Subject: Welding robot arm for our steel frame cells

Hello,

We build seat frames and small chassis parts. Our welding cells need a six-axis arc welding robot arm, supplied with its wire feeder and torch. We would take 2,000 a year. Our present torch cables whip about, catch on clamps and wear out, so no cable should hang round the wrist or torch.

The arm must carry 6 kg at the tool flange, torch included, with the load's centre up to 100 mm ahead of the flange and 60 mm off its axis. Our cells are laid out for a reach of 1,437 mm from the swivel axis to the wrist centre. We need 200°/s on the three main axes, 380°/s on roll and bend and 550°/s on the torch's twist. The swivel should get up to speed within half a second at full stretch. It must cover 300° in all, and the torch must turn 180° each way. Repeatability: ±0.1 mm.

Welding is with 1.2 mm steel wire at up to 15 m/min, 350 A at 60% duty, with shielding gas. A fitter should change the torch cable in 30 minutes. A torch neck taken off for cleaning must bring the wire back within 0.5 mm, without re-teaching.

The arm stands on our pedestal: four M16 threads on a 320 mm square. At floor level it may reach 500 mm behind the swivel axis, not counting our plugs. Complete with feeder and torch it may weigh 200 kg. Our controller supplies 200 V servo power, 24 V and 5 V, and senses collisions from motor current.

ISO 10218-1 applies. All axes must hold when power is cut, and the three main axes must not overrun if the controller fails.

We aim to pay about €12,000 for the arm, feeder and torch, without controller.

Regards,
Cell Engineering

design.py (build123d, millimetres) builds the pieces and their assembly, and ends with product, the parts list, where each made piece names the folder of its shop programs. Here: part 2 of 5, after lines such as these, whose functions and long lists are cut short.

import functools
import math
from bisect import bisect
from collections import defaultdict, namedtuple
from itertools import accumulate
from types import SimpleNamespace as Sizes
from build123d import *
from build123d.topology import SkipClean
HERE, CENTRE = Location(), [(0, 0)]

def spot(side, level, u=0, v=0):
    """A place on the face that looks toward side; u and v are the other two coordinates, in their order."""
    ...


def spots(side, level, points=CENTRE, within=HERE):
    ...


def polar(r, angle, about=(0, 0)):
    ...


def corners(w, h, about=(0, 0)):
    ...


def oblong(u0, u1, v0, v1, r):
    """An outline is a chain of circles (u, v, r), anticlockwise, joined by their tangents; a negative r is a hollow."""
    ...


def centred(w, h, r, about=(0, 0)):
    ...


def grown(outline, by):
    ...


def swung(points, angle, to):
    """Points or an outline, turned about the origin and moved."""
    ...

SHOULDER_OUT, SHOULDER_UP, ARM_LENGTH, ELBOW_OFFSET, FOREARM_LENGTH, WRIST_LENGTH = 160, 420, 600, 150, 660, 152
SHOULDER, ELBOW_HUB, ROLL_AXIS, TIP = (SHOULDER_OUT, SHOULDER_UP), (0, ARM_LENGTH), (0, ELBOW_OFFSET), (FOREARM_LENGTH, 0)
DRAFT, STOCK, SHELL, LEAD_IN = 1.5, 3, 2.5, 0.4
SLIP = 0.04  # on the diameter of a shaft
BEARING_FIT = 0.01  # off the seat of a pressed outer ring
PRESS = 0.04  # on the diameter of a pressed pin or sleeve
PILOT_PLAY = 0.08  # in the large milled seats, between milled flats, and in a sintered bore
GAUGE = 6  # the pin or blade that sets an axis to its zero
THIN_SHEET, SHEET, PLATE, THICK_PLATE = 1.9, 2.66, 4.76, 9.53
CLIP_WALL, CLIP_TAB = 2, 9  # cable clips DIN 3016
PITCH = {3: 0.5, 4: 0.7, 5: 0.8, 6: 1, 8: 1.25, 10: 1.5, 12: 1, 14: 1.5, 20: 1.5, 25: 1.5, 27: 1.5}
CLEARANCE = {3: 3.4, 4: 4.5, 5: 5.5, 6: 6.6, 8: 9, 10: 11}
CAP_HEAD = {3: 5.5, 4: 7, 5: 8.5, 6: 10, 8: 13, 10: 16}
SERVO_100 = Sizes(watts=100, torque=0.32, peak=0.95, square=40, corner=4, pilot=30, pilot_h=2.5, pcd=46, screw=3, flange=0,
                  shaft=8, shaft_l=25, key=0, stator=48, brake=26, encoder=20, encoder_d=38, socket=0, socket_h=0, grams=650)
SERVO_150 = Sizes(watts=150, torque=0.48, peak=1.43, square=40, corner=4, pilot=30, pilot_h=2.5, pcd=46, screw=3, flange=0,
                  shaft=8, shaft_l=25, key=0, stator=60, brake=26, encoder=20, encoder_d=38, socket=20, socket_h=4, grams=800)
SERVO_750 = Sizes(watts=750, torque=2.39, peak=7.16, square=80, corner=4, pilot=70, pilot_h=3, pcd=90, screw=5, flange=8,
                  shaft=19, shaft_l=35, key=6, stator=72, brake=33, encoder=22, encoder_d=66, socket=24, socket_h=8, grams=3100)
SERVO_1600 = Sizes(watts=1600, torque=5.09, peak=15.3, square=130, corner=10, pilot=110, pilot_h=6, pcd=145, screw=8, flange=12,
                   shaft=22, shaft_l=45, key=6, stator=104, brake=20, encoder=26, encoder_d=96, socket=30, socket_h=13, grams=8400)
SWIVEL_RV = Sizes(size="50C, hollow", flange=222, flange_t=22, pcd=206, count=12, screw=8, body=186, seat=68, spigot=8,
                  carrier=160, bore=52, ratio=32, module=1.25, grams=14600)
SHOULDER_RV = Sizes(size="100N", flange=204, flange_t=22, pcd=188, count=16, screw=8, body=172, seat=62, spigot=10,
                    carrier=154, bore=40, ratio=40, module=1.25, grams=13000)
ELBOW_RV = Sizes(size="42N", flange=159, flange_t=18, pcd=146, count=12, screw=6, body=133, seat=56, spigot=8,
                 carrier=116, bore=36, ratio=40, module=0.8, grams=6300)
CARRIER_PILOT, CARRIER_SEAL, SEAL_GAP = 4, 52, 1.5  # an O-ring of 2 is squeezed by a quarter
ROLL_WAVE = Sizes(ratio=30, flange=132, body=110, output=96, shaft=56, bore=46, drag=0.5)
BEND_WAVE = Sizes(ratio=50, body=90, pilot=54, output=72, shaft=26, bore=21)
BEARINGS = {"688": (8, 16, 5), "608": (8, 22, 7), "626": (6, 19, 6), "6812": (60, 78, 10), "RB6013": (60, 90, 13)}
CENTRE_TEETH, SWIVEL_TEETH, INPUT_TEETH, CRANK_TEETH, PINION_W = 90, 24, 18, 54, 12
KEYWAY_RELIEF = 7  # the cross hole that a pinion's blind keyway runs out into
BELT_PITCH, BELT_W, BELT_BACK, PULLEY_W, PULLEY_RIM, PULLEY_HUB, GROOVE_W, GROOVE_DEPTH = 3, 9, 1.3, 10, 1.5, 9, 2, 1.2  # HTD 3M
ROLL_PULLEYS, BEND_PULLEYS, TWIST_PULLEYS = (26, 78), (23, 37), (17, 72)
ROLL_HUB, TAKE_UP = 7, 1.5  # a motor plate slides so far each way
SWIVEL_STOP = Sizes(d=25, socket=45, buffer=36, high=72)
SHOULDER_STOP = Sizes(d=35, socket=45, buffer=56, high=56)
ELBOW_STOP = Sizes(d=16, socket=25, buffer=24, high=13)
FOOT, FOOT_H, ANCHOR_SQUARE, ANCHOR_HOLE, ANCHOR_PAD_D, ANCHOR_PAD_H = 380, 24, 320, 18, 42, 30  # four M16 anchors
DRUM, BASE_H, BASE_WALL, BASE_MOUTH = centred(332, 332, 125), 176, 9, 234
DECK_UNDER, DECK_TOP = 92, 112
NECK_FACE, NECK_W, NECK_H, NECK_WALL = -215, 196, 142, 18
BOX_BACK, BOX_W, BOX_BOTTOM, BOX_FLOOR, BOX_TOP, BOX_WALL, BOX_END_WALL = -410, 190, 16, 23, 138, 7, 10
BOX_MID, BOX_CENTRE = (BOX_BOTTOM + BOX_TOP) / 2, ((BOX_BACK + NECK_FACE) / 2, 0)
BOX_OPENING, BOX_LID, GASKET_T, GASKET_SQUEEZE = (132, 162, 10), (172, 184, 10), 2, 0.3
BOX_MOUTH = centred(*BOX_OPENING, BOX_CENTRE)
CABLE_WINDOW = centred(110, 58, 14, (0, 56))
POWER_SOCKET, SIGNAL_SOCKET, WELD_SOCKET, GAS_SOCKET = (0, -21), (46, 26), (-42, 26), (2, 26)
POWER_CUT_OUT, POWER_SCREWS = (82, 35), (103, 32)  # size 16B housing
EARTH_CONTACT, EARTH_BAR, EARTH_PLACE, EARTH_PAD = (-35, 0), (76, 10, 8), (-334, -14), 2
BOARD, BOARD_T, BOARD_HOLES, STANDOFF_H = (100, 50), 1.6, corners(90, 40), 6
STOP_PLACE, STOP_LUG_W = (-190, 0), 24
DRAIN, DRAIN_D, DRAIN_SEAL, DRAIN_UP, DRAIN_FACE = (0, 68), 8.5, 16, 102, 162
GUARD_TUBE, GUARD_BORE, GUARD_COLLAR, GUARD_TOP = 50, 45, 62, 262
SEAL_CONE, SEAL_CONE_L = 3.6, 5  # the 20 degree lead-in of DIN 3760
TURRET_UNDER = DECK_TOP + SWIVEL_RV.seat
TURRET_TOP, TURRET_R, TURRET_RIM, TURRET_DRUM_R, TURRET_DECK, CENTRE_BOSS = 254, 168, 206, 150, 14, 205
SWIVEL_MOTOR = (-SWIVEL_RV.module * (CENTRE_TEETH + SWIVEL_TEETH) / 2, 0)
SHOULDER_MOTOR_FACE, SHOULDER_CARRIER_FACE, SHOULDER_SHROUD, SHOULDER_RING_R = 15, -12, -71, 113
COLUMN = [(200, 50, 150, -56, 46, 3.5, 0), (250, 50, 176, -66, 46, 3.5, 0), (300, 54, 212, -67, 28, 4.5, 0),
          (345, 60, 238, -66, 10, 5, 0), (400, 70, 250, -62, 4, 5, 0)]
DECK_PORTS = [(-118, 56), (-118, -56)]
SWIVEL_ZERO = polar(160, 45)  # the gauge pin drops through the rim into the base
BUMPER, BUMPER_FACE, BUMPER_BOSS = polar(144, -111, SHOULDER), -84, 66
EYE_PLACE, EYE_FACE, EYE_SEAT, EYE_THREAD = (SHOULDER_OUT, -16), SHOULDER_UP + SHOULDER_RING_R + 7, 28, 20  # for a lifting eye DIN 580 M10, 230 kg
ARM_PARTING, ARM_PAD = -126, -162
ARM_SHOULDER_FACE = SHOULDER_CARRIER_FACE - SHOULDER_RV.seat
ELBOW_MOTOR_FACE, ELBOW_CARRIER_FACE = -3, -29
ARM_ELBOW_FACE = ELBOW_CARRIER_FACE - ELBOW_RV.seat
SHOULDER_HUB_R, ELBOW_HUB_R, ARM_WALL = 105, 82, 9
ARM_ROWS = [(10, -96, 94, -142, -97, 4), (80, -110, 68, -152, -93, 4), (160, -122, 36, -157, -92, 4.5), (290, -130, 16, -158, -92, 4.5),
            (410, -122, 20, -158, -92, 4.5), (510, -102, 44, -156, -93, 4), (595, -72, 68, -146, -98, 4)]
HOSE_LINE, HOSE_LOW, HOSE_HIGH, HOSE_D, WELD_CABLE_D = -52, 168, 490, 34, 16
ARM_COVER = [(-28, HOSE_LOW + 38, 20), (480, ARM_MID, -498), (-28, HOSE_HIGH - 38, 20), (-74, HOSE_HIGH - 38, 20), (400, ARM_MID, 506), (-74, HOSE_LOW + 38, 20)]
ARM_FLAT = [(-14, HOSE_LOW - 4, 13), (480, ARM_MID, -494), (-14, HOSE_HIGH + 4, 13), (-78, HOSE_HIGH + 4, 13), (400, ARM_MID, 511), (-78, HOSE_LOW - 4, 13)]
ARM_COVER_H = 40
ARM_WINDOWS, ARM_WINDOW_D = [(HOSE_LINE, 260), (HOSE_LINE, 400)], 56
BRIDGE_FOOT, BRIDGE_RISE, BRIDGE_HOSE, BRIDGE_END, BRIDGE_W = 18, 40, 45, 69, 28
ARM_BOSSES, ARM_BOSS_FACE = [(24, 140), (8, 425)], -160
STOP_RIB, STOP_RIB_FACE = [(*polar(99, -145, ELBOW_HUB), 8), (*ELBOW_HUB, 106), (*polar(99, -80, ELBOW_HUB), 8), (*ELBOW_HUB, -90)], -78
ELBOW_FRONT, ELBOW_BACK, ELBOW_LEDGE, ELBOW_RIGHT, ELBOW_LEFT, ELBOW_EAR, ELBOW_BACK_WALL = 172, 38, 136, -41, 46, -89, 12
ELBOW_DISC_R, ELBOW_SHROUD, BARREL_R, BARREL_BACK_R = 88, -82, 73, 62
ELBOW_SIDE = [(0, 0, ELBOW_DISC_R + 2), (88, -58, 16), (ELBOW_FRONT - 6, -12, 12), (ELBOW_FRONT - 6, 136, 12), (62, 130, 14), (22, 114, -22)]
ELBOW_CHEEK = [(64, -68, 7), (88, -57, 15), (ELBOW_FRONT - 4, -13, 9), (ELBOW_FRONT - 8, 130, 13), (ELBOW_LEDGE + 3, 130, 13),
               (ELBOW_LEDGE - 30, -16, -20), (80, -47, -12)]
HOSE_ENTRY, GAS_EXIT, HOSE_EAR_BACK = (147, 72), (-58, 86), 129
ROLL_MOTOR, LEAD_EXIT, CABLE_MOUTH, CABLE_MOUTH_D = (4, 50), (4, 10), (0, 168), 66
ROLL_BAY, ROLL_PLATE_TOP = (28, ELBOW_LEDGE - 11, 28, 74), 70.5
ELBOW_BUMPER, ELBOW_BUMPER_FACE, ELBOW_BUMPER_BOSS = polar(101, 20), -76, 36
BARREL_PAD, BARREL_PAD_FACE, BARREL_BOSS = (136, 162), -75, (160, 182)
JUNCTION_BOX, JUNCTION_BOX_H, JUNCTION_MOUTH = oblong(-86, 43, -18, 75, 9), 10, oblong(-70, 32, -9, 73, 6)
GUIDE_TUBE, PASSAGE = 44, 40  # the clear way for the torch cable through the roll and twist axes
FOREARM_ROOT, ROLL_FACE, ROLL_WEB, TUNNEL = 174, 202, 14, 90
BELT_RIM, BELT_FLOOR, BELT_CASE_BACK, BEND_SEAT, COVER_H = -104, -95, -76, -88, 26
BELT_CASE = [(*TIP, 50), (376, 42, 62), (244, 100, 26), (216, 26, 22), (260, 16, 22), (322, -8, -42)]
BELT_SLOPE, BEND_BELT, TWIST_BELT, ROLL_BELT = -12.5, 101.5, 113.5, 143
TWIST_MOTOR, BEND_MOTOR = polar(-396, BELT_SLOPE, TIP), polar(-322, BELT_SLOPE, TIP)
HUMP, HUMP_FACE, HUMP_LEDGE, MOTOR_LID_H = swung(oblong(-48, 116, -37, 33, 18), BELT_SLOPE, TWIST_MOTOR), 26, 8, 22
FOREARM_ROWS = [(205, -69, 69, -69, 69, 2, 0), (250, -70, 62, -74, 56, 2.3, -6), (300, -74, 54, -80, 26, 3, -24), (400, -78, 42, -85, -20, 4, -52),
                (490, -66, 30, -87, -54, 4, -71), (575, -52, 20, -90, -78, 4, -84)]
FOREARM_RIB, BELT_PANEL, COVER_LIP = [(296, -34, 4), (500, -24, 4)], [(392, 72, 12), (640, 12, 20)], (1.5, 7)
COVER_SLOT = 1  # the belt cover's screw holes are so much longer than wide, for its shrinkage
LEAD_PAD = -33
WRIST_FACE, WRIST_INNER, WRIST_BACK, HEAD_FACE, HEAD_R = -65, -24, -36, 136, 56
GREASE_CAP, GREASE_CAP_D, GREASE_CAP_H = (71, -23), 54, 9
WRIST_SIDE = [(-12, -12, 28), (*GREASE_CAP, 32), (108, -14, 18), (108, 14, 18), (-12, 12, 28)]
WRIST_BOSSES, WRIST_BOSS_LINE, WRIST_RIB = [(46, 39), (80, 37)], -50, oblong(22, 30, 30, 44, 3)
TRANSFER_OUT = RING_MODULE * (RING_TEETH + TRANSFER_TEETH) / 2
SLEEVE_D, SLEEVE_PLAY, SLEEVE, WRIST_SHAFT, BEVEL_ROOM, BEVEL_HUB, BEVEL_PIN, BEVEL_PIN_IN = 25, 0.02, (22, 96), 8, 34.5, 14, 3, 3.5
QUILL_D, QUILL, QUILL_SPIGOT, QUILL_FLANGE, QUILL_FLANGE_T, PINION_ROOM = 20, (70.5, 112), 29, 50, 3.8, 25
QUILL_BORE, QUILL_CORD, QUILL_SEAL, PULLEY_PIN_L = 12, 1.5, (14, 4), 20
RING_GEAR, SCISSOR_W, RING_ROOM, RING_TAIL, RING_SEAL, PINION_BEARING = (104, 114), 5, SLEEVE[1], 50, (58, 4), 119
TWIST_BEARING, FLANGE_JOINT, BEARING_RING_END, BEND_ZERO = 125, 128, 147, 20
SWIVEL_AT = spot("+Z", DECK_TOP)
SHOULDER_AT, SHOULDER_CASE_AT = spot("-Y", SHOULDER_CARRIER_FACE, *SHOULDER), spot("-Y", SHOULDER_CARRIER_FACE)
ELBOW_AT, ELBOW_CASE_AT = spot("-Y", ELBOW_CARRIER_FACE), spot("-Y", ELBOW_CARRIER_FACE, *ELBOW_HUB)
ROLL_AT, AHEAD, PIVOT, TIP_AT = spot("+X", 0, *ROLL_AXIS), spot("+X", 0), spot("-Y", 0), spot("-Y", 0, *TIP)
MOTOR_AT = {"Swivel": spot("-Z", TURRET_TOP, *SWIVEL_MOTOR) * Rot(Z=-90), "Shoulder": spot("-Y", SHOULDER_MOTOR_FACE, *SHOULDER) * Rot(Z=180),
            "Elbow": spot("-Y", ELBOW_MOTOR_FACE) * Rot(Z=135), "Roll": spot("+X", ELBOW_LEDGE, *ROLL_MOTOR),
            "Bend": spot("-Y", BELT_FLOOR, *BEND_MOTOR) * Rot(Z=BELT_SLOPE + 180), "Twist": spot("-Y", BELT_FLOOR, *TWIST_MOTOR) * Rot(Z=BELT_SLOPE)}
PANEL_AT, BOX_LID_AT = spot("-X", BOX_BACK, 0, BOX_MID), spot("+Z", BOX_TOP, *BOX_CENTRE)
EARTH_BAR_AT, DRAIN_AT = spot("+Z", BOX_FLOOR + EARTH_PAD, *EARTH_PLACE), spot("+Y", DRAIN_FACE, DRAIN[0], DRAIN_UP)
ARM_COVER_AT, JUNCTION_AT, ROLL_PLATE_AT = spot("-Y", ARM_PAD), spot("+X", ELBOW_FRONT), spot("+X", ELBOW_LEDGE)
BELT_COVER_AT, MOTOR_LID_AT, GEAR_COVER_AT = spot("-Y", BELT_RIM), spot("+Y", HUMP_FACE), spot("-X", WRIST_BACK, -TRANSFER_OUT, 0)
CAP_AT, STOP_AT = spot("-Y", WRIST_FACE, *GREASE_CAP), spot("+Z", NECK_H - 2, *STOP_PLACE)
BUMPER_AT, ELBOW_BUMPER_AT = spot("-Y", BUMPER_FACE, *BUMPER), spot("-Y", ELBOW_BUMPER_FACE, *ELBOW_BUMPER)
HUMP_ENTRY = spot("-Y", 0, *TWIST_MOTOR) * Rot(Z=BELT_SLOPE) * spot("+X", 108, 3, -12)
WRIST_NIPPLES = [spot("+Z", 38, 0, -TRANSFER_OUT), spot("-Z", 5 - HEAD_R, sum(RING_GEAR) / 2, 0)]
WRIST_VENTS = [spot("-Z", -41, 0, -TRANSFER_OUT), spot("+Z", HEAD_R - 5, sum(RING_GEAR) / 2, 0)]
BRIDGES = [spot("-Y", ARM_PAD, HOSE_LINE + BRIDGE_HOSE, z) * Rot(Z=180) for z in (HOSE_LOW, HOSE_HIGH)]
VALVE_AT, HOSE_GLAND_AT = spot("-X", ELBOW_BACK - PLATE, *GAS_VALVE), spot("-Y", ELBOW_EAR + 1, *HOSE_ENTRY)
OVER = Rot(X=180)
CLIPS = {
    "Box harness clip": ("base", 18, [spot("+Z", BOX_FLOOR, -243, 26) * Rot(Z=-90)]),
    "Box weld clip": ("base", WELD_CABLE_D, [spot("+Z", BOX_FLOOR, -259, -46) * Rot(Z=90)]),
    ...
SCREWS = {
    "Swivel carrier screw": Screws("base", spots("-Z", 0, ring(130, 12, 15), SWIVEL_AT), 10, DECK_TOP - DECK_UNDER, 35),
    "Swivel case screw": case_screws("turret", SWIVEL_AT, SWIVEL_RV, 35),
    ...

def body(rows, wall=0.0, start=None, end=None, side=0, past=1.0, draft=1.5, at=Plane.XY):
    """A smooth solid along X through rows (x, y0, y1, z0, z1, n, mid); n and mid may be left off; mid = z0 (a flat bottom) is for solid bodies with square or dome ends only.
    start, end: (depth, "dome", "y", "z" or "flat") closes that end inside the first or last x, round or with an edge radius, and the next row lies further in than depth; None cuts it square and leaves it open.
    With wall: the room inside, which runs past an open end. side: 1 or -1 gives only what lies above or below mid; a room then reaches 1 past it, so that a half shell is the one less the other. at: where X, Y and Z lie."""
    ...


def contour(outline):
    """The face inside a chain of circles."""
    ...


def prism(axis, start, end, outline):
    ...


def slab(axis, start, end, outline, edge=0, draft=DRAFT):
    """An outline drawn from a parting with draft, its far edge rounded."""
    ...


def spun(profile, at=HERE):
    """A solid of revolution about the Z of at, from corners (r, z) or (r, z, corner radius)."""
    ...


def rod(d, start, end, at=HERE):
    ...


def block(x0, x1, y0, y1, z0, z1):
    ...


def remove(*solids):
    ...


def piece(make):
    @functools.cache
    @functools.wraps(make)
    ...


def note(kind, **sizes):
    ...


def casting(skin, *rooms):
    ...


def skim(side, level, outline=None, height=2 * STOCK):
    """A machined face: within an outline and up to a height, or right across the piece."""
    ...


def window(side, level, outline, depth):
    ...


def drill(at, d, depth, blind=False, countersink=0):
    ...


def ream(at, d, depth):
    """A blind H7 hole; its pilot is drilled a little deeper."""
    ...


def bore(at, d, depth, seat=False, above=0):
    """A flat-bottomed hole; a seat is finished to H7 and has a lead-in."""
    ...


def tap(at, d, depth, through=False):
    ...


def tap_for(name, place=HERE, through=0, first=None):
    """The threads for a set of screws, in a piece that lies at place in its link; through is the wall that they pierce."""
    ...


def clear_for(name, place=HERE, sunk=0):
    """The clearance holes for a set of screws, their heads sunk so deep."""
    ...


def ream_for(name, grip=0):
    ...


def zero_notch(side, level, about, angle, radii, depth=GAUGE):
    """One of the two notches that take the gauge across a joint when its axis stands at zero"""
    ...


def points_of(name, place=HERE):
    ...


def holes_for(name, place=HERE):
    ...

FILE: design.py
def steps(start, *lands):
    """Corners (d, z) of a stepped profile; each land is (diameter, z of its end)."""
    return [p for (d, end), begin in zip(lands, (start, *(z for _, z in lands))) for p in ((d, begin), (d, end))]


def turn(outside, inside=()):
    """A turned body about Z, from the corners (d, z) of its outside and its bore, with its square edges broken."""
    inside = list(inside) or steps(outside[0][1], (0, outside[-1][1]))
    loop = [Vector(d / 2, z) for d, z in [*outside, *inside[::-1]]]
    broken = []
    for before, p, after in zip(loop[-1:] + loop, loop, loop[1:] + loop[:1]):
        a, b = p - before, after - p
        square = p.X > (1.9 if p.Y in (outside[0][1], outside[-1][1]) else 2.9) and min(a.length, b.length) > 0.9 and a.normalized().cross(b.normalized()).Z > 0.99
        broken.append([p - a.normalized() * LEAD_IN, p + b.normalized() * LEAD_IN] if square else [p])
    outer, inner = ([(p.X, p.Y) for ps in half for p in ps] for half in (broken[:len(outside)], broken[len(outside):]))
    add(spun(outer + inner))
    note("turn", outside=outer, inside=inner[::-1])


def groove(root, start, width):
    remove(rod(root + 20, start, start + width) - rod(root, start, start + width))
    note("groove", root=root, start=start, width=width)


def thread(d, start, end, male=True, pitch=None):
    """A thread about Z, from its mouth or tip to its end."""
    note("thread", d=d, start=start, end=end, male=male, pitch=pitch or PITCH[d])


def half_tooth(module, count, r, shift=0, backlash=0.08):
    """Half the angle that an involute tooth of 20 degrees spans at the radius r."""
    pressure = math.radians(20)
    roll = math.acos(min(1, module * count / 2 * math.cos(pressure) / r))
    thick = math.pi / 2 + 2 * shift * math.tan(pressure) - backlash / module
    return math.degrees(thick / count + math.tan(pressure) - pressure - math.tan(roll) + roll)


def tip_d(module, count, shift=0):
    return module * (count + 2 + 2 * shift)


def teeth(module, count, start, end, shift=0):
    """Spur teeth in a turned blank, one of them on +X."""
    tip = tip_d(module, count, shift) / 2
    root = tip - 2.25 * module
    base = max(module * count / 2 * math.cos(math.radians(20)), root + 0.2 * module)
    radii = (root, base, (2 * base + tip) / 3, tip + 0.05)
    flanks = [[polar(r, 360 * k / count + side * half_tooth(module, count, r, shift)) for r in radii] for k in range(count) for side in (-1, 1)]
    edges = []
    for k, flank in enumerate(flanks):
        end_on = 3 if k % 2 else 0
        edges += [Edge.make_line(flanks[k - 1][end_on], flank[end_on]), Edge.make_line(*flank[:2]), Edge.make_three_point_arc(*flank[1:])]
    gaps = Face(Wire.make_circle(tip + 1), [Wire.combine(edges)[0]])
    remove(Solid.extrude(Pos(Z=start) * gaps, (0, 0, end - start)))
    note("teeth", module=module, count=count, start=start, end=end, shift=shift)


def bend_zone(thickness, angle):
    """The length of flat that goes into a bend whose inner radius is 1.5 thicknesses."""
    return math.radians(abs(angle)) * (1.5 + 0.43) * thickness


def sheet(thickness, outline, holes=(), bends=()):
    """A blank on XY. Each bend is (x at which it begins, angle), runs along Y, and folds up all that lies beyond it."""
    blank = Face(contour(outline).outer_wire(), [contour(h).outer_wire() for h in holes])
    solid, place, begin = Solid.extrude(blank, (0, 0, thickness)), HERE, -999
    for x, angle in bends:
        panel = solid & block(begin, x, -999, 999, -1, 99)
        hinge = Vector(x, 0, 2.5 * thickness if angle > 0 else -1.5 * thickness)
        add(place * panel)
        add(place * Solid.revolve(panel.faces().sort_by(Axis.X)[-1], abs(angle), Axis(hinge, (0, -angle, 0))))
        begin = x + bend_zone(thickness, angle)
        place = place * Pos(hinge) * Rot(Y=-angle) * Pos(-hinge) * Pos(X=x - begin)
    add(place * (solid & block(begin, 999, -999, 999, -1, 99)))
    note("sheet", thickness=thickness, outline=outline, holes=holes, bends=bends)


def cup(outline, height, edge, screws, d, seat=SHELL, notches=(), foot=-1, panels=(), lip=None, slot=0):
    """A moulded cover, open toward -Z, whose screws lie in scallops of its wall. A raised panel is (outline, rise, edge radius), a lip round the rim (width, height)."""
    pocket, rim = CAP_HEAD[d] / 2 + 0.8 + height * math.tan(math.radians(DRAFT)), contour(outline).outer_wire()
    mouths = [rim.closest_points(Vector(p))[0] for p in screws]
    scallops = [[(*p, pocket), (m.X, m.Y, pocket)] if (m - Vector(p)).length < 2 * pocket else [(*p, pocket)] for p, m in zip(screws, mouths)]
    skin = slab("Z", 0, height, outline, edge).cut(*(slab("Z", height + 1, seat, s) for s in scallops))
    if lip:
        skin += slab("Z", 0, lip[1], grown(outline, lip[0]), 1)
    bosses = [slab("Z", height + 1, foot, grown(s, 2)) for s in scallops]
    for panel, rise, r in panels:
        skin += slab("Z", 0, height + rise, panel, r)
    add(skin)
    remove(slab("Z", 0, height - SHELL, grown(outline, -SHELL), edge - SHELL).cut(*bosses))
    for panel, rise, r in panels:
        remove(slab("Z", 0, height + rise - SHELL, grown(panel, -SHELL), r - SHELL))
    holes = [prism("Z", 0, seat, [(x + k * slot / 2, y, CLEARANCE[d] / 2) for k in (-1, 1)]) if slot else rod(CLEARANCE[d], 0, seat, Pos(x, y)) for x, y in screws]
    remove(*holes, *notches)
    note("cup", skin=skin, outline=outline)


# ---------------------------------------------------------------- The castings as they leave the sand
UPRIGHT = Plane(origin=(0, 0, 0), x_dir=(0, 0, 1), z_dir=(0, 1, 0))  # rows run up Z, across X and Y
LEVEL = Plane(origin=(0, 0, 0), x_dir=(1, 0, 0), z_dir=(0, 1, 0))  # rows run along X, across -Z and Y


@functools.cache
def base_skin():
    with BuildPart() as skin:
        add(slab("Z", -STOCK, FOOT_H, centred(FOOT, FOOT, 24), 6, draft=8))
        add([slab("Z", FOOT_H - 8, ANCHOR_PAD_H, [(*p, ANCHOR_PAD_D / 2)], 1.5, draft=5) for p in corners(ANCHOR_SQUARE, ANCHOR_SQUARE)])
        add(slab("Z", -STOCK, BASE_H, DRUM, 8))
        add(slab("Z", -STOCK, NECK_H, oblong(NECK_FACE - 6, -100, -NECK_W / 2 - 4, NECK_W / 2 + 4, 12), 4))
    return skin.part


@functools.cache
def turret_skin():
    under, top, r = TURRET_UNDER - 6, TURRET_TOP + 6, SHOULDER_RING_R
    with BuildPart() as skin:
        add(spun([(0, under - 1), (TURRET_R, under - 1), (TURRET_R, TURRET_RIM, 6), (TURRET_DRUM_R + 2, TURRET_RIM + 4, 6),
                  (TURRET_DRUM_R, top + 1, 12), (0, top + 1)]))
        add(Solid.fuse(*(slab("Y", 0, y, oblong(-200, 200, under, top, 2)) for y in (-200, 200))), mode=Mode.INTERSECT)
        add(body(COLUMN, at=UPRIGHT))
        add(spun([(0, SHOULDER_SHROUD), (r - 2, SHOULDER_SHROUD, 2), (r, 0), (r - 22, SHOULDER_MOTOR_FACE + STOCK, 6), (0, SHOULDER_MOTOR_FACE + STOCK)],
                 spot("+Y", 0, *SHOULDER)))
        add([slab("Y", 0, y, oblong(140, 15 - STOP_PLACE[0], under + 2, 228, 6), 2) for y in (-STOP_LUG_W / 2, STOP_LUG_W / 2)])
        add(slab("Y", 0, BUMPER_FACE - 2, [(*BUMPER, BUMPER_BOSS / 2)]))
        add([slab("Y", 0, y, centred(EYE_SEAT + 14, 24, 5, (SHOULDER_OUT, EYE_FACE - 10)), 3) for y in (-36, 5)])
    return skin.part


def arm_rows():
    return [(*row, ARM_PARTING) for row in ARM_ROWS]


@functools.cache
def arm_skin():
    low, high = SHOULDER_HUB_R, ELBOW_HUB_R
    with BuildPart() as skin:
        add(body(arm_rows(), at=UPRIGHT))
        add(spun([(0, ARM_SHOULDER_FACE + STOCK), (low - 2, ARM_SHOULDER_FACE + STOCK), (low, ARM_PARTING), (low - 0.5, ARM_PARTING - 14, 9),
                  (low - 24, ARM_PARTING - 16, 5), (low - 34, ARM_PAD + 2, 14), (0, ARM_PAD - 2)], spot("+Y", 0) * Rot(Z=90)))
        add(spun([(0, ARM_ELBOW_FACE + STOCK), (high - 1.5, ARM_ELBOW_FACE + STOCK), (high, ARM_PARTING), (high - 3, ARM_PAD + 6, 22),
                  (0, ARM_PAD + 2)], spot("+Y", 0, *ELBOW_HUB) * Rot(Z=-90)))
        add(slab("Y", ARM_PARTING, ARM_PAD - 2, ARM_FLAT, 2))
        add([slab("Y", ARM_PARTING, ARM_BOSS_FACE, [(*p, 10)], 2) for p in ARM_BOSSES])
        add(slab("Y", ARM_PARTING, STOP_RIB_FACE, STOP_RIB))
    return skin.part


@functools.cache
def elbow_skin():
    front, r = ELBOW_FRONT + STOCK, ELBOW_DISC_R
    with BuildPart() as skin:
        add(slab("Y", 0, ELBOW_RIGHT, ELBOW_SIDE, 8))
        add(slab("Y", 0, ELBOW_LEFT, ELBOW_CHEEK, 3))
        add(slab("Y", 0, ELBOW_SHROUD, [(0, 0, r + 1)], 2))
        add(slab("Y", 0, ELBOW_EAR, oblong(HOSE_EAR_BACK - 4, front + 2, -23, 126, 8), 2))
        add(slab("Y", 0, ELBOW_BUMPER_FACE - 1, [(*ELBOW_BUMPER, ELBOW_BUMPER_BOSS / 2)]))
        add([slab("Y", 0, BARREL_PAD_FACE - 1, centred(26, 38, 7, BARREL_PAD), 2), slab("Y", 0, 1 - BARREL_R, [(*BARREL_BOSS, 10)], 2)])
        add(spun([(0, ELBOW_BACK - 5), (BARREL_BACK_R, ELBOW_BACK - 2), (BARREL_BACK_R + 2, 84, 10), (BARREL_R, 100, 10), (BARREL_R, front - 1),
                  (0, front + 2)], spot("+X", 0, *ROLL_AXIS) * Rot(Z=90)))
    return skin.part


@functools.cache
def forearm_skin():
    with BuildPart() as skin:
        add(body(FOREARM_ROWS, at=LEVEL))
        add(spun([(0, FOREARM_ROOT - 5), (BARREL_R, FOREARM_ROOT - 2), (BARREL_R, ROLL_FACE + 8, 8), (BARREL_R - 14, ROLL_FACE + 24), (0, ROLL_FACE + 24)],
                 spot("+X", 0) * Rot(Z=135)))
        add(slab("Y", BELT_CASE_BACK, BELT_RIM - STOCK, grown(BELT_CASE, 1)))
        add(slab("Y", BELT_CASE_BACK, HUMP_FACE + STOCK, grown(HUMP, 3)))
        add([slab("Y", BELT_CASE_BACK, y, FOREARM_RIB, 2) for y in (-88, -64)])
    return skin.part


@functools.cache
def wrist_skin():
    with BuildPart() as skin:
        add(slab("Y", WRIST_INNER - 6, WRIST_FACE - 2, WRIST_SIDE, 5))
        add(slab("Y", WRIST_INNER - 6, WRIST_INNER, WRIST_SIDE, 4))
        for outline in (WRIST_RIB, *(centred(22, 12, 5, (x, z - 4.5)) for x, z in WRIST_BOSSES)):
            add([slab("Y", WRIST_INNER - 6, y, outline, 1.5) for y in (WRIST_FACE + 5, WRIST_INNER - 3)])
        add(spun([(0, 70), (36, 72, 8), (HEAD_R - 4, 100, 20), (HEAD_R - 4, HEAD_FACE - 19, 3), (HEAD_R, HEAD_FACE - 15, 3), (HEAD_R, HEAD_FACE + 2),
                  (0, HEAD_FACE + 4)], spot("+X", 0)))
    return skin.part


# ---------------------------------------------------------------- Features that the joints share
def case_seat(rv, at, screws):
    """The seat of a cycloidal reducer's case, with the threads for its screws."""
    mouth = [at * spot("-Z", rv.seat)]
    bore(mouth, rv.body - SLIP + PILOT_PLAY, rv.spigot + 1, seat=True)
    tap_for(screws)


def carrier_seat(rv, at, axis, sunk=0):
    bore([at * Pos(Z=CARRIER_PILOT)], rv.carrier + PILOT_PLAY, CARRIER_PILOT, seat=True)
    ream_for(f"{axis} dowel")
    if sunk:
        bore([at], CARRIER_SEAL, SEAL_GAP)
        clear_for(f"{axis} carrier screw", sunk=sunk)


def motor_seat(axis, servo, wall):
    mouth = [MOTOR_AT[axis] * OVER]
    bore(mouth, servo.pilot + PILOT_PLAY, servo.pilot_h + SEAL_GAP, seat=True)
    bore(mouth, servo.shaft + 22, wall)
    tap_for(f"{axis} motor screw")


def port(at, depth):
    """An M6 way into a grease room."""
    tap(at, 6, 9)
    drill(at, 4, depth)


def blanked(name):
    """Spot faces and threads for blanking screws."""
    s = SCREWS[name]
    bore([p * Pos(Z=1) for p in s.at], 2 * s.d + 2, 1, above=2)
    tap_for(name)


def clip_pad(name):
    """The outline of the flat under a cable clip, on a face that looks up."""
    _, d, (at,) = CLIPS[name]
    return swung(oblong(-9, d * 0.8 + CLIP_TAB + 8, -11, 11, 10), at.orientation.Z, tuple(at.position)[:2])


ARM_PORTS = {side: [spot(side, k * r, face - rv.spigot - 5, z)
                    for r, face, rv, z in ((SHOULDER_HUB_R - 1.2, ARM_SHOULDER_FACE, SHOULDER_RV, 0), (ELBOW_HUB_R - 0.8, ARM_ELBOW_FACE, ELBOW_RV, ARM_LENGTH))]
             for side, k in (("+X", 1), ("-X", -1))}
ARM_PORTS["+X"][1] = Pos(Z=ARM_LENGTH) * Rot(Y=-360 / ELBOW_RV.count) * Pos(Z=-ARM_LENGTH) * ARM_PORTS["+X"][1]  # the elbow's nipple stands one screw higher


# ---------------------------------------------------------------- Base
@piece
def make_base():
    inside = grown(DRUM, -BASE_WALL)
    with BuildPart() as cable_room:
        add(slab("Z", -STOCK - 1, DECK_UNDER + 7, inside, 8))
        add(prism("X", NECK_FACE + NECK_WALL, -120, grown(CABLE_WINDOW, 3)))
        remove(spun([(0, DECK_UNDER - STOCK), (80, DECK_UNDER - STOCK, 4), (104, DECK_UNDER + 8), (0, DECK_UNDER + 8)]))
        remove(prism("Y", DRAIN[1], FOOT / 2, centred(24, 24, 6, (DRAIN[0], DRAIN_UP + 2))))
    with BuildPart() as reducer_room:
        add(slab("Z", DECK_TOP - 1, BASE_H - 9, grown(inside, -3), 6))
        add(rod(BASE_MOUTH, DECK_TOP + 20, BASE_H + 1))
        remove(spun([(0, DECK_TOP - 2), (100, DECK_TOP - 2), (90, DECK_TOP + CARRIER_PILOT), (0, DECK_TOP + CARRIER_PILOT)]))
    with BuildPart() as base:
        casting(base_skin(), cable_room.part, reducer_room.part)
        skim("-Z", 0)
        skim("-Z", DECK_UNDER, [(0, 0, 78)])
        ream(spots("-Z", 0, [(176, -110), (176, 110)]), 10, 14)  # locating pins
        anchors = spots("+Z", ANCHOR_PAD_H, corners(ANCHOR_SQUARE, ANCHOR_SQUARE))
        drill(anchors, ANCHOR_HOLE, ANCHOR_PAD_H)
        bore(anchors, 34, 2)
        carrier_seat(SWIVEL_RV, SWIVEL_AT, "Swivel")
        drill([p * OVER for p in SCREWS["Swivel carrier screw"].at], CLEARANCE[10], DECK_TOP - DECK_UNDER)
        bore([SWIVEL_AT], GUARD_TUBE + 1, DECK_TOP - DECK_UNDER)
        # Grease goes in at the turret's nipple, down through the reducer, and out at this drain.
        bore(spots("+Z", DECK_TOP, [DRAIN]), DRAIN_SEAL, SEAL_GAP)
        drill(spots("+Z", DECK_TOP, [DRAIN]), DRAIN_D, DECK_TOP - DRAIN_UP + 2, blind=True)
        bore([DRAIN_AT * Pos(Z=1)], 22, 1, above=2)
        tap([DRAIN_AT], 10, 14)
        drill([DRAIN_AT], DRAIN_D, DRAIN_FACE - DRAIN[1] - 1, blind=True)
        bore([STOP_AT * Pos(Z=2)], SWIVEL_STOP.buffer + 2, 2)
        ream([STOP_AT], SWIVEL_STOP.d, SWIVEL_STOP.socket)
        ream(spots("+Z", BASE_H, [SWIVEL_ZERO]), GAUGE, BASE_WALL + 2)
        skim("-X", NECK_FACE)
        window("-X", NECK_FACE, CABLE_WINDOW, NECK_WALL)
        tap_for("Box screw")
    return base.part


@piece
def make_connector_box():
    half, inner = BOX_W / 2, BOX_W / 2 - BOX_WALL
    with BuildPart() as room:
        add(prism("X", BOX_BACK + BOX_END_WALL, NECK_FACE - BOX_END_WALL, oblong(-inner, inner, BOX_FLOOR, BOX_TOP - BOX_WALL, 5)))
        add(prism("Z", BOX_MID, BOX_TOP + 4, BOX_MOUTH))
        remove(slab("Z", BOX_FLOOR - 1, BOX_FLOOR + EARTH_PAD + 2, centred(EARTH_BAR[0] + 2, 14, 3, EARTH_PLACE)))
    with BuildPart() as box:
        casting(slab("Z", BOX_BOTTOM, BOX_TOP + 2, oblong(BOX_BACK - 5, NECK_FACE + 5, -half - 1, half + 1, 10), 4), room.part)
        skim("+Z", BOX_TOP)
        tap_for("Box lid screw", through=BOX_WALL + 3)
        skim("+Z", BOX_FLOOR + EARTH_PAD, centred(EARTH_BAR[0] + 10, 24, 10, EARTH_PLACE), 2)  # stays bare for the earth bar
        skim("+X", NECK_FACE)
        window("+X", NECK_FACE, CABLE_WINDOW, BOX_END_WALL)
        drill([p * OVER for p in SCREWS["Box screw"].at], CLEARANCE[6], BOX_END_WALL)
        skim("-X", BOX_BACK)
        window("-X", BOX_BACK, centred(144, 92, 10, (0, BOX_MID)), BOX_END_WALL)
        tap_for("Panel screw", through=BOX_END_WALL)
        in_floor = [p for name in ("Box harness clip", "Box weld clip", "Battery clip") for p in points_of(f"{name} screw")]
        tap(spots("-Z", BOX_BOTTOM, in_floor), 5, BOX_WALL, through=True)
        tap(spots("-Z", BOX_BOTTOM, points_of("Earth screw")), 5, BOX_WALL + EARTH_PAD, through=True)
        tap(spots("-Z", BOX_BOTTOM, points_of("Board screw")), 3, BOX_WALL, through=True)
    return box.part


@piece
def make_box_lid():
    with BuildPart() as lid:
        sheet(SHEET, centred(*BOX_LID), holes_for("Box lid screw", BOX_LID_AT))
    return lid.part


@piece
def make_lid_gasket():
    with BuildPart() as gasket:
        sheet(GASKET_T, centred(*BOX_LID), [centred(*BOX_OPENING), *holes_for("Box lid screw", BOX_LID_AT)])
    return gasket.part


@piece
def make_connector_plate():
    with BuildPart() as plate:
        sheet(PLATE, centred(182, 118, 6), [centred(*POWER_CUT_OUT, 3, POWER_SOCKET), *holes_for("Panel screw", PANEL_AT)])
        tap_for("Socket screw", PANEL_AT, through=PLATE)
        tap(spots("+Z", PLATE, [SIGNAL_SOCKET, WELD_SOCKET]), 20, PLATE, through=True)
        tap(spots("+Z", PLATE, [GAS_SOCKET]), 10, PLATE, through=True)
    return plate.part


@piece
def make_encoder_board():
    with BuildPart() as board:
        with BuildSketch():
            Rectangle(*BOARD)
            with Locations(*BOARD_HOLES):
                Circle(1.6, mode=Mode.SUBTRACT)
        extrude(amount=BOARD_T)
    return board.part


def stop_pin(stop):
    """Its head keeps the sleeve on, and takes a puller."""
    with BuildPart() as pin:
        turn(steps(-stop.socket, (stop.d + PRESS, stop.high), (stop.d + 5, stop.high + 2)))
    return pin.part


@piece
def make_swivel_stop():
    return stop_pin(SWIVEL_STOP)


@piece
def make_bumper_post():
    return stop_pin(SHOULDER_STOP)


@piece
def make_elbow_stop():
    return stop_pin(ELBOW_STOP)


@piece
def make_guard_tube():
    """Keeps the harness off the centre gear; the reducer clamps its collar through an O-ring."""
    top, collar = GUARD_TOP - DECK_TOP, 3 - SEAL_GAP
    with BuildPart() as tube:
        turn([*steps(0, (GUARD_COLLAR, collar)), (GUARD_TUBE + 1, collar), (GUARD_TUBE, collar + 0.5), (GUARD_TUBE, top - SEAL_CONE_L),
              (GUARD_TUBE - SEAL_CONE, top)], steps(0, (GUARD_BORE, top)))
    return tube.part


@piece
def make_guard_bush():
    """The bell mouth over which the cables leave the guard tube."""
    throat = GUARD_BORE - 3
    with BuildPart() as bush:
        turn(steps(-14, (GUARD_BORE + 2 * PRESS, 0), (58, 8)), [(throat + 1, -14), *steps(-11, (throat, 1)), (throat + 2, 4.5), (throat + 6, 7), (throat + 11, 8)])
    return bush.part


# ---------------------------------------------------------------- Turret
def shroud_room(rv, at):
    """The cored room in which a reducer's case turns with its screw heads."""
    heads = rv.seat - rv.flange_t - rv.screw - 3
    return spun([(0, CARRIER_PILOT), (rv.body / 2 + 4, CARRIER_PILOT, 3), (rv.body / 2 + 8, heads - 8), (rv.flange / 2 + 2, heads), (rv.flange / 2 + 2, rv.seat),
                 (0, rv.seat)], at)


@piece
def make_turret():
    roof, wall = TURRET_TOP - TURRET_DECK, SHOULDER_MOTOR_FACE - SHOULDER_CARRIER_FACE
    gear_room = spun([(0, TURRET_UNDER - 12), (90.5, TURRET_UNDER - 12), (90.5, TURRET_RIM - 2, 4), (TURRET_DRUM_R - 9, TURRET_RIM - 2, 6),
                      (TURRET_DRUM_R - 9, roof, 6), (46, roof, 6), (46, CENTRE_BOSS - 2), (0, CENTRE_BOSS - 2)])
    column_room = prism("Y", -36, 10, [(80, 228, 8), (122, 228, 8), (178, 296, 8), (80, 300, 8)])
    with BuildPart() as turret:
        casting(turret_skin(), gear_room + column_room, shroud_room(SHOULDER_RV, SHOULDER_AT))
        skim("-Z", TURRET_UNDER)
        case_seat(SWIVEL_RV, SWIVEL_AT, "Swivel case screw")
        skim("-Z", CENTRE_BOSS, [(0, 0, 50)])
        boss = spots("-Z", CENTRE_BOSS)
        bore(boss, BEARINGS["6812"][1] - BEARING_FIT, 10, seat=True)
        bore(boss, 72, 12)
        bore(spots("-Z", CENTRE_BOSS + 12), 62, 7, seat=True)  # lip seal 50 x 62 x 7
        bore(boss, GUARD_TUBE + 2, TURRET_TOP + 9 - CENTRE_BOSS)
        skim("+Z", TURRET_TOP, centred(92, 92, 10, SWIVEL_MOTOR), 9)
        motor_seat("Swivel", SERVO_750, TURRET_DECK + 4)
        for clip in ("Turret hose clip", "Turret weld clip", "Turret lead clip"):
            skim("+Z", TURRET_TOP, clip_pad(clip), 9)
            tap_for(f"{clip} screw")
        bore(spots("+Z", TURRET_TOP + 1, DECK_PORTS), 14, 1, above=8)
        port(spots("+Z", TURRET_TOP, DECK_PORTS), TURRET_DECK + 1)
        skim("+Y", SHOULDER_MOTOR_FACE, [(*SHOULDER, 96)], 8)
        motor_seat("Shoulder", SERVO_1600, wall)
        carrier_seat(SHOULDER_RV, SHOULDER_AT, "Shoulder", sunk=11)
        skim("-Y", BUMPER_FACE, [(*BUMPER, BUMPER_BOSS / 2)], 32)
        bore([BUMPER_AT], SHOULDER_STOP.d, SHOULDER_STOP.socket, seat=True)
        ream(spots("-Z", TURRET_UNDER, [SWIVEL_ZERO]), GAUGE, TURRET_RIM + 4 - TURRET_UNDER)
        zero_notch("-Y", SHOULDER_SHROUD, SHOULDER, -22.5, (SHOULDER_RING_R - 10, SHOULDER_RING_R))
        bore(spots("+Z", EYE_FACE + 1, [EYE_PLACE]), EYE_SEAT, 1, above=2)
        tap(spots("+Z", EYE_FACE, [EYE_PLACE]), 10, EYE_THREAD)
    return turret.part


def input_pinion(servo, module, count, end):
    """Keyed on the motor's shaft and drawn onto its end by a screw; Z counts from the motor's flange."""
    start, hub, d = servo.pilot_h + 8, servo.shaft_l + 5, servo.shaft + 15
    with BuildPart() as pinion:
        turn(steps(start, (d, hub), (tip_d(module, count), end)),
             steps(start, (servo.shaft + 0.02, servo.shaft_l), (CLEARANCE[5], end)))
        groove(math.floor(module * (count - 2.8)), end - 2 * PINION_W, PINION_W)  # run-out for the hob
        teeth(module, count, end - PINION_W, end)
        keyway = Sizes(w=servo.key, to=servo.shaft / 2 + 2.8, start=start, end=servo.shaft_l - 4)  # DIN 6885
        drill([spot("+X", d / 2, 0, keyway.end)], KEYWAY_RELIEF, (d - servo.shaft) / 2 + 2)
        remove(block(0, keyway.to, -keyway.w / 2, keyway.w / 2, keyway.start, keyway.end))
        note("keyway", **vars(keyway))
    return pinion.part


PINION_END = {"Swivel": 65, "Shoulder": SHOULDER_MOTOR_FACE - ARM_SHOULDER_FACE + 5, "Elbow": ELBOW_MOTOR_FACE - ARM_ELBOW_FACE + 5}


@piece
def make_swivel_pinion():
    return input_pinion(SERVO_750, SWIVEL_RV.module, SWIVEL_TEETH, PINION_END["Swivel"])


@piece
def make_shoulder_pinion():
    return input_pinion(SERVO_1600, SHOULDER_RV.module, INPUT_TEETH, PINION_END["Shoulder"])


@piece
def make_elbow_pinion():
    return input_pinion(SERVO_750, ELBOW_RV.module, INPUT_TEETH, PINION_END["Elbow"])


# ---------------------------------------------------------------- Upper arm
def gear_pocket(rv, at):
    return spun([(0, rv.seat - STOCK - 1), (rv.body / 2 - 2.5, rv.seat - STOCK - 1), (rv.body / 2 - 3.5, rv.seat + rv.spigot + 9, 2),
                 (0, rv.seat + rv.spigot + 9)], at)

@piece
def make_upper_arm():
    hubs = ((SHOULDER_RV, SHOULDER_CASE_AT, "Shoulder case screw"), (ELBOW_RV, ELBOW_CASE_AT, "Elbow case screw"))
    with BuildPart() as room:
        add(body([(*row[:4], min(row[4], ARM_ELBOW_FACE - 16) if row[0] > HOSE_HIGH else row[4], *row[5:]) for row in arm_rows()], ARM_WALL, at=UPRIGHT))
        add(spun([(0, -102), (66, -102, 6), (62, -151, 12), (0, -153)], spot("+Y", 0) * Rot(Z=90)))
        add(spun([(0, -111), (68, -111, 6), (66, -146, 14), (0, -149)], spot("+Y", 0, *ELBOW_HUB) * Rot(Z=-90)))
        add([rod(ARM_WINDOW_D, -40, 4, p) for p in spots("-Y", ARM_PAD, ARM_WINDOWS)])
    with BuildPart() as arm:
        casting(arm_skin().cut(*(gear_pocket(rv, at) for rv, at, _ in hubs)), room.part)
        skim("-Y", ARM_PAD, grown(ARM_FLAT, 3))
        for screws in ("Arm cover screw", "Bridge screw", "Arm hose clip screw"):
            tap_for(screws)
        skim("+Y", ARM_SHOULDER_FACE, [(0, 0, SHOULDER_HUB_R + 2)], 4)
        skim("+Y", ARM_ELBOW_FACE, [(*ELBOW_HUB, ELBOW_HUB_R + 2)], 4)
        for hub in hubs:
            case_seat(*hub)
        for ports in ARM_PORTS.values():
            port(ports, 24)
        tap(spots("-Y", ARM_BOSS_FACE, ARM_BOSSES), 5, 8)  # for the user's wire conduit
        zero_notch("+Y", ARM_SHOULDER_FACE, (0, 0), -22.5, (SHOULDER_HUB_R - 3, SHOULDER_HUB_R + 1))
        zero_notch("+Y", ARM_ELBOW_FACE, ELBOW_HUB, 120, (ELBOW_HUB_R - 3, ELBOW_HUB_R + 1))
    return arm.part


@piece
def make_arm_cover():
    hose = prism("Y", 0, ARM_LENGTH, [(HOSE_LINE, -10, HOSE_D / 2 + 2), (HOSE_LINE, HOSE_D / 2 + CLIP_WALL, HOSE_D / 2 + 1)])
    with BuildPart() as cover:
        cup(ARM_COVER, ARM_COVER_H, 17, points_of("Arm cover screw", ARM_COVER_AT), 4, 3, [hose])
    return cover.part


@piece
def make_clamp_bridge():
    """Carries the welding cable over the hose."""
    second = BRIDGE_FOOT + bend_zone(SHEET, 90) + BRIDGE_RISE - 4 * SHEET
    length = second + bend_zone(SHEET, 90) + BRIDGE_END - BRIDGE_FOOT - 4 * SHEET
    with BuildPart() as bridge:
        sheet(SHEET, oblong(0, length, -BRIDGE_W / 2, BRIDGE_W / 2, 3), holes_for("Bridge screw", BRIDGES[0])[:2], [(BRIDGE_FOOT, 90), (second, -90)])
        drill([BRIDGES[0].inverse() * SCREWS["Arm weld clip screw"].at[0]], CLEARANCE[5], SHEET)
    return bridge.part


# ---------------------------------------------------------------- Elbow
@piece
def make_elbow_housing():
    back, floor = ELBOW_BACK + ELBOW_BACK_WALL, ELBOW_LEDGE + 1.5
    with BuildPart() as room:
        add(spun([(0, back), (45, back, 2), (45, back + 8), (55, back + 20), (55, 88), (64, 106), (64, ELBOW_FRONT - 24), (52, ELBOW_FRONT - 16),
                  (52, ELBOW_FRONT + 10), (0, ELBOW_FRONT + 10)], ROLL_AT * Rot(Z=90)))
        add(prism("X", floor, ELBOW_FRONT + 10, JUNCTION_MOUTH))
        add(prism("X", floor, ELBOW_FRONT - 15, oblong(ELBOW_EAR + 9, ELBOW_LEFT - 7, -14, 119, 6)))
        add(prism("X", ELBOW_BACK - 7, back + 16, [(*CABLE_MOUTH, CABLE_MOUTH_D / 2 - 1)]))
        add([prism("X", HOSE_EAR_BACK, floor + 1, [(*GAS_EXIT, 7)]), prism("X", HOSE_EAR_BACK - 8, HOSE_EAR_BACK, [(*GAS_EXIT, 9.5)])])
    bay = prism("Y", -19, 1, oblong(*ROLL_BAY, 4)) + prism("Y", -19, 1, oblong(62, ELBOW_LEDGE - 11, -14, 50, 8))
    with BuildPart() as housing:
        casting(elbow_skin(), room.part, shroud_room(ELBOW_RV, ELBOW_AT), bay)
        skim("+X", ELBOW_FRONT)
        bore([ROLL_AT * Pos(Z=ELBOW_FRONT)], ROLL_WAVE.body + PILOT_PLAY, 20, seat=True)
        tap_for("Roll case screw")
        tap_for("Junction cover screw")
        skim("+X", ELBOW_LEDGE, oblong(-44, 31, -8, ROLL_PLATE_TOP + TAKE_UP + 0.5, 7))
        window("+X", ELBOW_LEDGE, swung(oblong(-22, 26, -22, 22.5, 7), 0, ROLL_MOTOR), 12)
        window("+X", ELBOW_LEDGE, oblong(-10, 18, -4, 40, 7), 12)
        tap_for("Roll plate screw")
        skim("+Y", ELBOW_MOTOR_FACE, [(0, 0, 60)], STOCK + 1)
        motor_seat("Elbow", SERVO_750, ELBOW_MOTOR_FACE - ELBOW_CARRIER_FACE)
        carrier_seat(ELBOW_RV, ELBOW_AT, "Elbow", sunk=9)
        bore([HOSE_GLAND_AT * Pos(Z=1)], 42, 1)
        tap([HOSE_GLAND_AT], 25, 11.5)
        bore([ELBOW_BUMPER_AT * Pos(Z=1)], ELBOW_STOP.buffer + 2, 1)
        ream([ELBOW_BUMPER_AT], ELBOW_STOP.d, ELBOW_STOP.socket)
        zero_notch("-Y", ELBOW_SHROUD, (0, 0), 120, (ELBOW_DISC_R - 8, ELBOW_DISC_R))
        zero_notch("+X", ELBOW_FRONT, ROLL_AXIS, 90, (BARREL_R - 0.5, BARREL_R + 3))
        blanked("Elbow blanking screw")
        skim("-X", ELBOW_BACK, oblong(-72, 72, ELBOW_OFFSET - 55, ELBOW_OFFSET + 72, 10))
        tap_for("Feeder bracket screw")
        tap([p * OVER * Pos(Z=ELBOW_BACK_WALL) for p in SCREWS["Elbow lead clip screw"].at], 5, ELBOW_BACK_WALL, through=True)
    return housing.part


@piece
def make_junction_cover():
    with BuildPart() as cover:
        cup(JUNCTION_BOX, JUNCTION_BOX_H, 5, points_of("Junction cover screw", JUNCTION_AT), 4, 3)
    return cover.part


def slots(points, angle):
    """Room to slide a motor plate and tension its belt."""
    return [[(*polar(r, angle, p), CLEARANCE[4] / 2) for r in (-TAKE_UP, TAKE_UP)] for p in points]


@piece
def make_roll_motor_plate():
    with BuildPart() as plate:
        sheet(SHEET, oblong(-38, 30, -6, ROLL_PLATE_TOP, 7), [[(*ROLL_MOTOR, SERVO_150.pilot / 2 + 0.15)], [(*LEAD_EXIT, 10)],
              *holes_for("Roll motor screw", ROLL_PLATE_AT), *slots(points_of("Roll plate screw", ROLL_PLATE_AT), 90)])
    return plate.part


def pulley_d(count):
    return count * BELT_PITCH / math.pi - 0.76


def hub_d(shaft):
    return shaft + 10


SET_SCREW_Z = PULLEY_W + PULLEY_RIM + PULLEY_HUB / 2


def belt_grooves(count, hub=0):
    """Cut from -Z, past a hub of that length."""
    r = pulley_d(count) / 2 - GROOVE_DEPTH + GROOVE_W / 2
    remove(*(Rot(Z=360 * k / count) * prism("Z", 0, PULLEY_W, [(r, 0, GROOVE_W / 2), (r + 2, 0, GROOVE_W / 2)]) for k in range(count)))
    note("grooves", at=[spot("-Z", 0)], count=count, r=r, depth=PULLEY_W, hub=hub)


def pulley(count, shaft):
    """Teeth, a flange and a hub with a set screw; the two pulleys of a belt have their flanges on opposite sides."""
    d, rim = pulley_d(count), PULLEY_W + PULLEY_RIM
    with BuildPart() as wheel:
        turn(steps(0, (d, PULLEY_W), (math.ceil(d + 4), rim), (hub_d(shaft), rim + PULLEY_HUB)), steps(0, (shaft + 0.02, rim + PULLEY_HUB)))
        belt_grooves(count)
        tap([spot("+X", hub_d(shaft) / 2, 0, SET_SCREW_Z)], 4, 6, through=True)
    return wheel.part


def open_pulley(count, shaft):
    """Hub, teeth and flange in that order: the belt slides on over the hub, and has no flange to climb."""
    d, rim = pulley_d(count), PULLEY_W + 2
    with BuildPart() as wheel:
        turn(steps(-ROLL_HUB, (hub_d(shaft), 0), (d, PULLEY_W), (math.ceil(d + 4), rim)), steps(-ROLL_HUB, (shaft + 0.02, rim)))
        belt_grooves(count, ROLL_HUB)
        tap([spot("+X", hub_d(shaft) / 2, 0, -ROLL_HUB / 2)], 4, 6, through=True)
    return wheel.part


@piece
def make_roll_motor_pulley():
    return open_pulley(ROLL_PULLEYS[0], SERVO_150.shaft)


@piece
def make_roll_pulley():
    return open_pulley(ROLL_PULLEYS[1], ROLL_WAVE.shaft)


@piece
def make_guide_tube():
    """Turns with the forearm and keeps the cables off the wave generator."""
    with BuildPart() as tube:
        turn(steps(126, (GUIDE_TUBE, ROLL_FACE - 3), (56, ROLL_FACE)), [(PASSAGE + 2, 126), *steps(129, (PASSAGE, ROLL_FACE))])
    return tube.part


# ---------------------------------------------------------------- Forearm
@piece
def make_forearm():
    web = ROLL_FACE + ROLL_WEB
    with BuildPart() as room:
        add(prism("Y", BEND_SEAT, HUMP_FACE + 5, swung(oblong(-22.5, 108, -27, 23.5, 6), BELT_SLOPE, TWIST_MOTOR)))
        add(prism("Y", HUMP_LEDGE + 2, HUMP_FACE + 5, swung(oblong(-40, 10, -26, 22.5, 10), BELT_SLOPE, TWIST_MOTOR)))
        add(rod(20, -2, 12, HUMP_ENTRY))
        add(rod(TUNNEL, web + 2, 520, AHEAD) - prism("Y", BELT_CASE_BACK, HUMP_FACE + 5, grown(HUMP, -0.5)))
    pockets = [slab("Y", BELT_RIM - STOCK - 1, BELT_FLOOR - 2, grown(BELT_CASE, -12)),
               slab("Y", BELT_FLOOR - 3, -78, [(400, 48, 19), (500, 27, 21)], 4, 5), slab("Y", -79, -58, [(401, 48, 12), (440, 39, 13)], 4, 5)]
    with BuildPart() as forearm:
        casting(forearm_skin().cut(*pockets), room.part, rod(ROLL_WAVE.flange, FOREARM_ROOT - 7, ROLL_FACE - 6, AHEAD))
        skim("-Y", BELT_RIM)
        skim("-Y", BELT_FLOOR, grown(BELT_CASE, -10), BELT_FLOOR - BELT_RIM)
        for motor, facing in ((TWIST_MOTOR, 0), (BEND_MOTOR, 180)):
            window("-Y", BELT_FLOOR, swung(oblong(-22, 30, -21, 21, 5), BELT_SLOPE + facing, motor), BEND_SEAT - BELT_FLOOR)
        tap_for("Motor plate screw", first=1)
        tap(SCREWS["Motor plate screw"].at[1:], 4, BEND_SEAT - BELT_FLOOR, through=True)
        tap_for("Belt cover screw")
        clear_for("Bend case screw", sunk=BELT_FLOOR - BELT_RIM)
        bore(spots("+Y", BELT_CASE_BACK, [TIP]), BEND_WAVE.body + 2, BELT_CASE_BACK - BEND_SEAT)
        bore(spots("+Y", BEND_SEAT, [TIP]), BEND_WAVE.pilot + SLIP, BEND_SEAT - BELT_FLOOR, seat=True)
        skim("+Y", HUMP_FACE, grown(HUMP, 2), 16)
        tap_for("Motor lid screw")
        zero_notch("+Y", BELT_CASE_BACK, TIP, BEND_ZERO, (BEND_WAVE.body / 2, BEND_WAVE.body / 2 + 7))
        skim("+Y", LEAD_PAD, oblong(400, 424, 16, 52, 10), 16)
        tap_for("Forearm lead clip screw")
        skim("-X", FOREARM_ROOT)
        bore(spots("-X", FOREARM_ROOT), ROLL_WAVE.flange + 4, ROLL_FACE - 3 - FOREARM_ROOT)
        bore(spots("-X", ROLL_FACE - 3), ROLL_WAVE.output + PILOT_PLAY, 3, seat=True)
        bore(spots("-X", ROLL_FACE), 50, ROLL_WEB + 2)
        drill([p * OVER for p in SCREWS["Roll output screw"].at], CLEARANCE[6], ROLL_WEB + 2)
        ream_for("Roll dowel")
        zero_notch("-X", FOREARM_ROOT, (0, 0), 90, (BARREL_R - 6, BARREL_R + 1))
        remove(rod(TUNNEL - 3, web, web + 3, AHEAD))
        note("back face", at=spots("-X", ROLL_FACE), d=TUNNEL - 3, depth=ROLL_WEB, hole=50)
    return forearm.part


@piece
def make_belt_cover():
    with BuildPart() as cover:
        cup(grown(BELT_CASE, -COVER_LIP[0]), COVER_H, 10, points_of("Belt cover screw", BELT_COVER_AT), 4, 8, panels=[(BELT_PANEL, 1.5, 4)], lip=COVER_LIP,
            slot=COVER_SLOT)
    return cover.part


def turned_over(outline):
    return [(u, -v, r) for u, v, r in outline[::-1]]


@piece
def make_motor_lid():
    with BuildPart() as lid:
        cup(turned_over(HUMP), MOTOR_LID_H, 9, points_of("Motor lid screw", MOTOR_LID_AT), 4, 3)
    return lid.part


@piece
def make_motor_plate():
    at = MOTOR_AT["Twist"]
    with BuildPart() as plate:
        sheet(SHEET, [(36, 13, 7), (17, 17, 5), (-17, 17, 5), (-28, 0, 7), (-17, -17, 5), (17, -17, 5), (33, -5, -8)],
              [[(0, 0, SERVO_100.pilot / 2 + 0.15)], *holes_for("Twist motor screw", at), *slots(points_of("Motor plate screw", at)[:2], 0)])
    return plate.part


@piece
def make_bend_motor_pulley():
    return pulley(BEND_PULLEYS[0], SERVO_100.shaft)


@piece
def make_twist_motor_pulley():
    return pulley(TWIST_PULLEYS[0], SERVO_100.shaft)


@piece
def make_bend_pulley():
    return pulley(BEND_PULLEYS[1], BEND_WAVE.shaft)


@piece
def make_twist_pulley():
    """Its boss bears on the quill's outer bearing. A spring pin, pressed in between the teeth, carries the torque without play."""
    d, boss, rim = pulley_d(TWIST_PULLEYS[1]), QUILL[1] - TWIST_BELT, PULLEY_W + 2
    with BuildPart() as wheel:
        turn(steps(boss, (10.6, 0), (d, PULLEY_W), (71, rim)), steps(boss, (WRIST_SHAFT + 0.02, rim)))
        belt_grooves(TWIST_PULLEYS[1])
        for side, k in (("+X", 1), ("-X", -1)):
            drill([spot(side, k * d / 2, 0, PULLEY_W / 2)], BEVEL_PIN + 0.2, (d - PULLEY_PIN_L) / 2)
            drill([spot(side, k * PULLEY_PIN_L / 2, 0, PULLEY_W / 2)], BEVEL_PIN, PULLEY_PIN_L / 2 - 3)
    return wheel.part


# ---------------------------------------------------------------- Wrist
SLEEVE_LOCK = spot("-Y", WRIST_FACE, GREASE_CAP[0], 0)


@piece
def make_wrist_body():
    room = spun([(0, 66), (24, 66), (24, RING_ROOM + 3), (38, RING_ROOM + 3), (38, HEAD_FACE + 6), (0, HEAD_FACE + 6)], AHEAD)
    recess = QUILL_CORD - 0.4
    with BuildPart() as wrist:
        casting(wrist_skin(), room)
        skim("-Y", WRIST_FACE)
        bore(spots("-Y", WRIST_FACE), QUILL_SPIGOT + 4, recess)
        bore(spots("-Y", WRIST_FACE + recess), QUILL_SPIGOT, 12, seat=True)
        tap_for("Quill screw")
        ream_for("Bend dowel")
        zero_notch("-Y", WRIST_FACE, (0, 0), BEND_ZERO, (BEND_WAVE.body / 2 + 3, BEND_WAVE.body / 2 + 11), 3)
        bore([CAP_AT], 30, 4, seat=True)
        tap_for("Cap screw")
        tap([SLEEVE_LOCK], 5, 10)
        skim("+X", HEAD_FACE)
        bore(spots("+X", HEAD_FACE), BEARINGS["RB6013"][1], HEAD_FACE - TWIST_BEARING, seat=True)
        bore(spots("+X", HEAD_FACE), 82, HEAD_FACE - RING_ROOM)
        bore(spots("+X", RING_ROOM), *RING_SEAL, seat=True)  # lip seal 50 x 58 x 4
        bore(spots("+X", RING_ROOM), RING_TAIL + 2, 11)
        tap_for("Bearing ring screw")
        skim("-X", WRIST_BACK)
        bore([GEAR_COVER_AT], BEVEL_ROOM, SLEEVE[0] - WRIST_BACK)
        ream([GEAR_COVER_AT], SLEEVE_D, SLEEVE[1] + 1 - WRIST_BACK)
        ream([GEAR_COVER_AT], BEARINGS["688"][1], HEAD_FACE + 0.5 - WRIST_BACK)  # in line with the sleeve, for the pinion's outer bearing
        tap_for("Gear cover screw")
        clear_for("Bend output screw", sunk=WRIST_INNER - WRIST_FACE - SCREWS["Bend output screw"].grip)
        bore([p * Pos(Z=1) for p in WRIST_NIPPLES + WRIST_VENTS], 12, 1, above=2)
        port(WRIST_NIPPLES + WRIST_VENTS, 25)
        blanked("Wrist blanking screw")
    return wrist.part


@piece
def make_wrist_cap():
    """Covers the screw that locks the transfer sleeve once the bevel gears' backlash is set."""
    with BuildPart() as cap:
        turn([*steps(-3, (30 - SLIP, 0), (GREASE_CAP_D, GREASE_CAP_H - 1)), (GREASE_CAP_D - 2, GREASE_CAP_H)])
        bore(spots("+Z", GREASE_CAP_H), 10, 2)
        clear_for("Cap screw", CAP_AT, sunk=4)
    return cap.part


@piece
def make_gear_cover():
    with BuildPart() as cover:
        sheet(THIN_SHEET, centred(39, 44, 5), holes_for("Gear cover screw", GEAR_COVER_AT))
    return cover.part


def bearing_seats(number, start, end):
    """The lands of a bore with a seat at each end."""
    _, outer, width = BEARINGS[number]
    return (outer - BEARING_FIT, start + width), (outer - 3, end - width), (outer - BEARING_FIT, end)


@piece
def make_quill():
    """Screwed to the wrist, it stands out through the hollow bend reducer, which its flange centres.
    Two bearings share the overhung pinion's load; a lip seal before the third keeps the grease from the belts."""
    (_, outer, width), start, face = BEARINGS["688"], round(TRANSFER_OUT + BEVEL_ROOM / 2), -WRIST_FACE
    with BuildPart() as quill:
        turn(steps(start, (QUILL_SPIGOT - SLEEVE_PLAY, face), (QUILL_FLANGE - SLIP, face + QUILL_FLANGE_T), (QUILL_D, QUILL[1])),
             steps(start, (PINION_ROOM, face), (outer - BEARING_FIT, QUILL[0] + 2 * width), (QUILL_BORE, QUILL[1] - width - QUILL_SEAL[1] - 1),
                   (QUILL_SEAL[0], QUILL[1] - width), (outer - BEARING_FIT, QUILL[1])))
        clear_for("Quill screw", PIVOT)
    return quill.part


@piece
def make_transfer_sleeve():
    with BuildPart() as sleeve:
        turn(steps(SLEEVE[0], (SLEEVE_D - SLEEVE_PLAY, SLEEVE[1])), steps(SLEEVE[0], *bearing_seats("608", *SLEEVE)))
    return sleeve.part
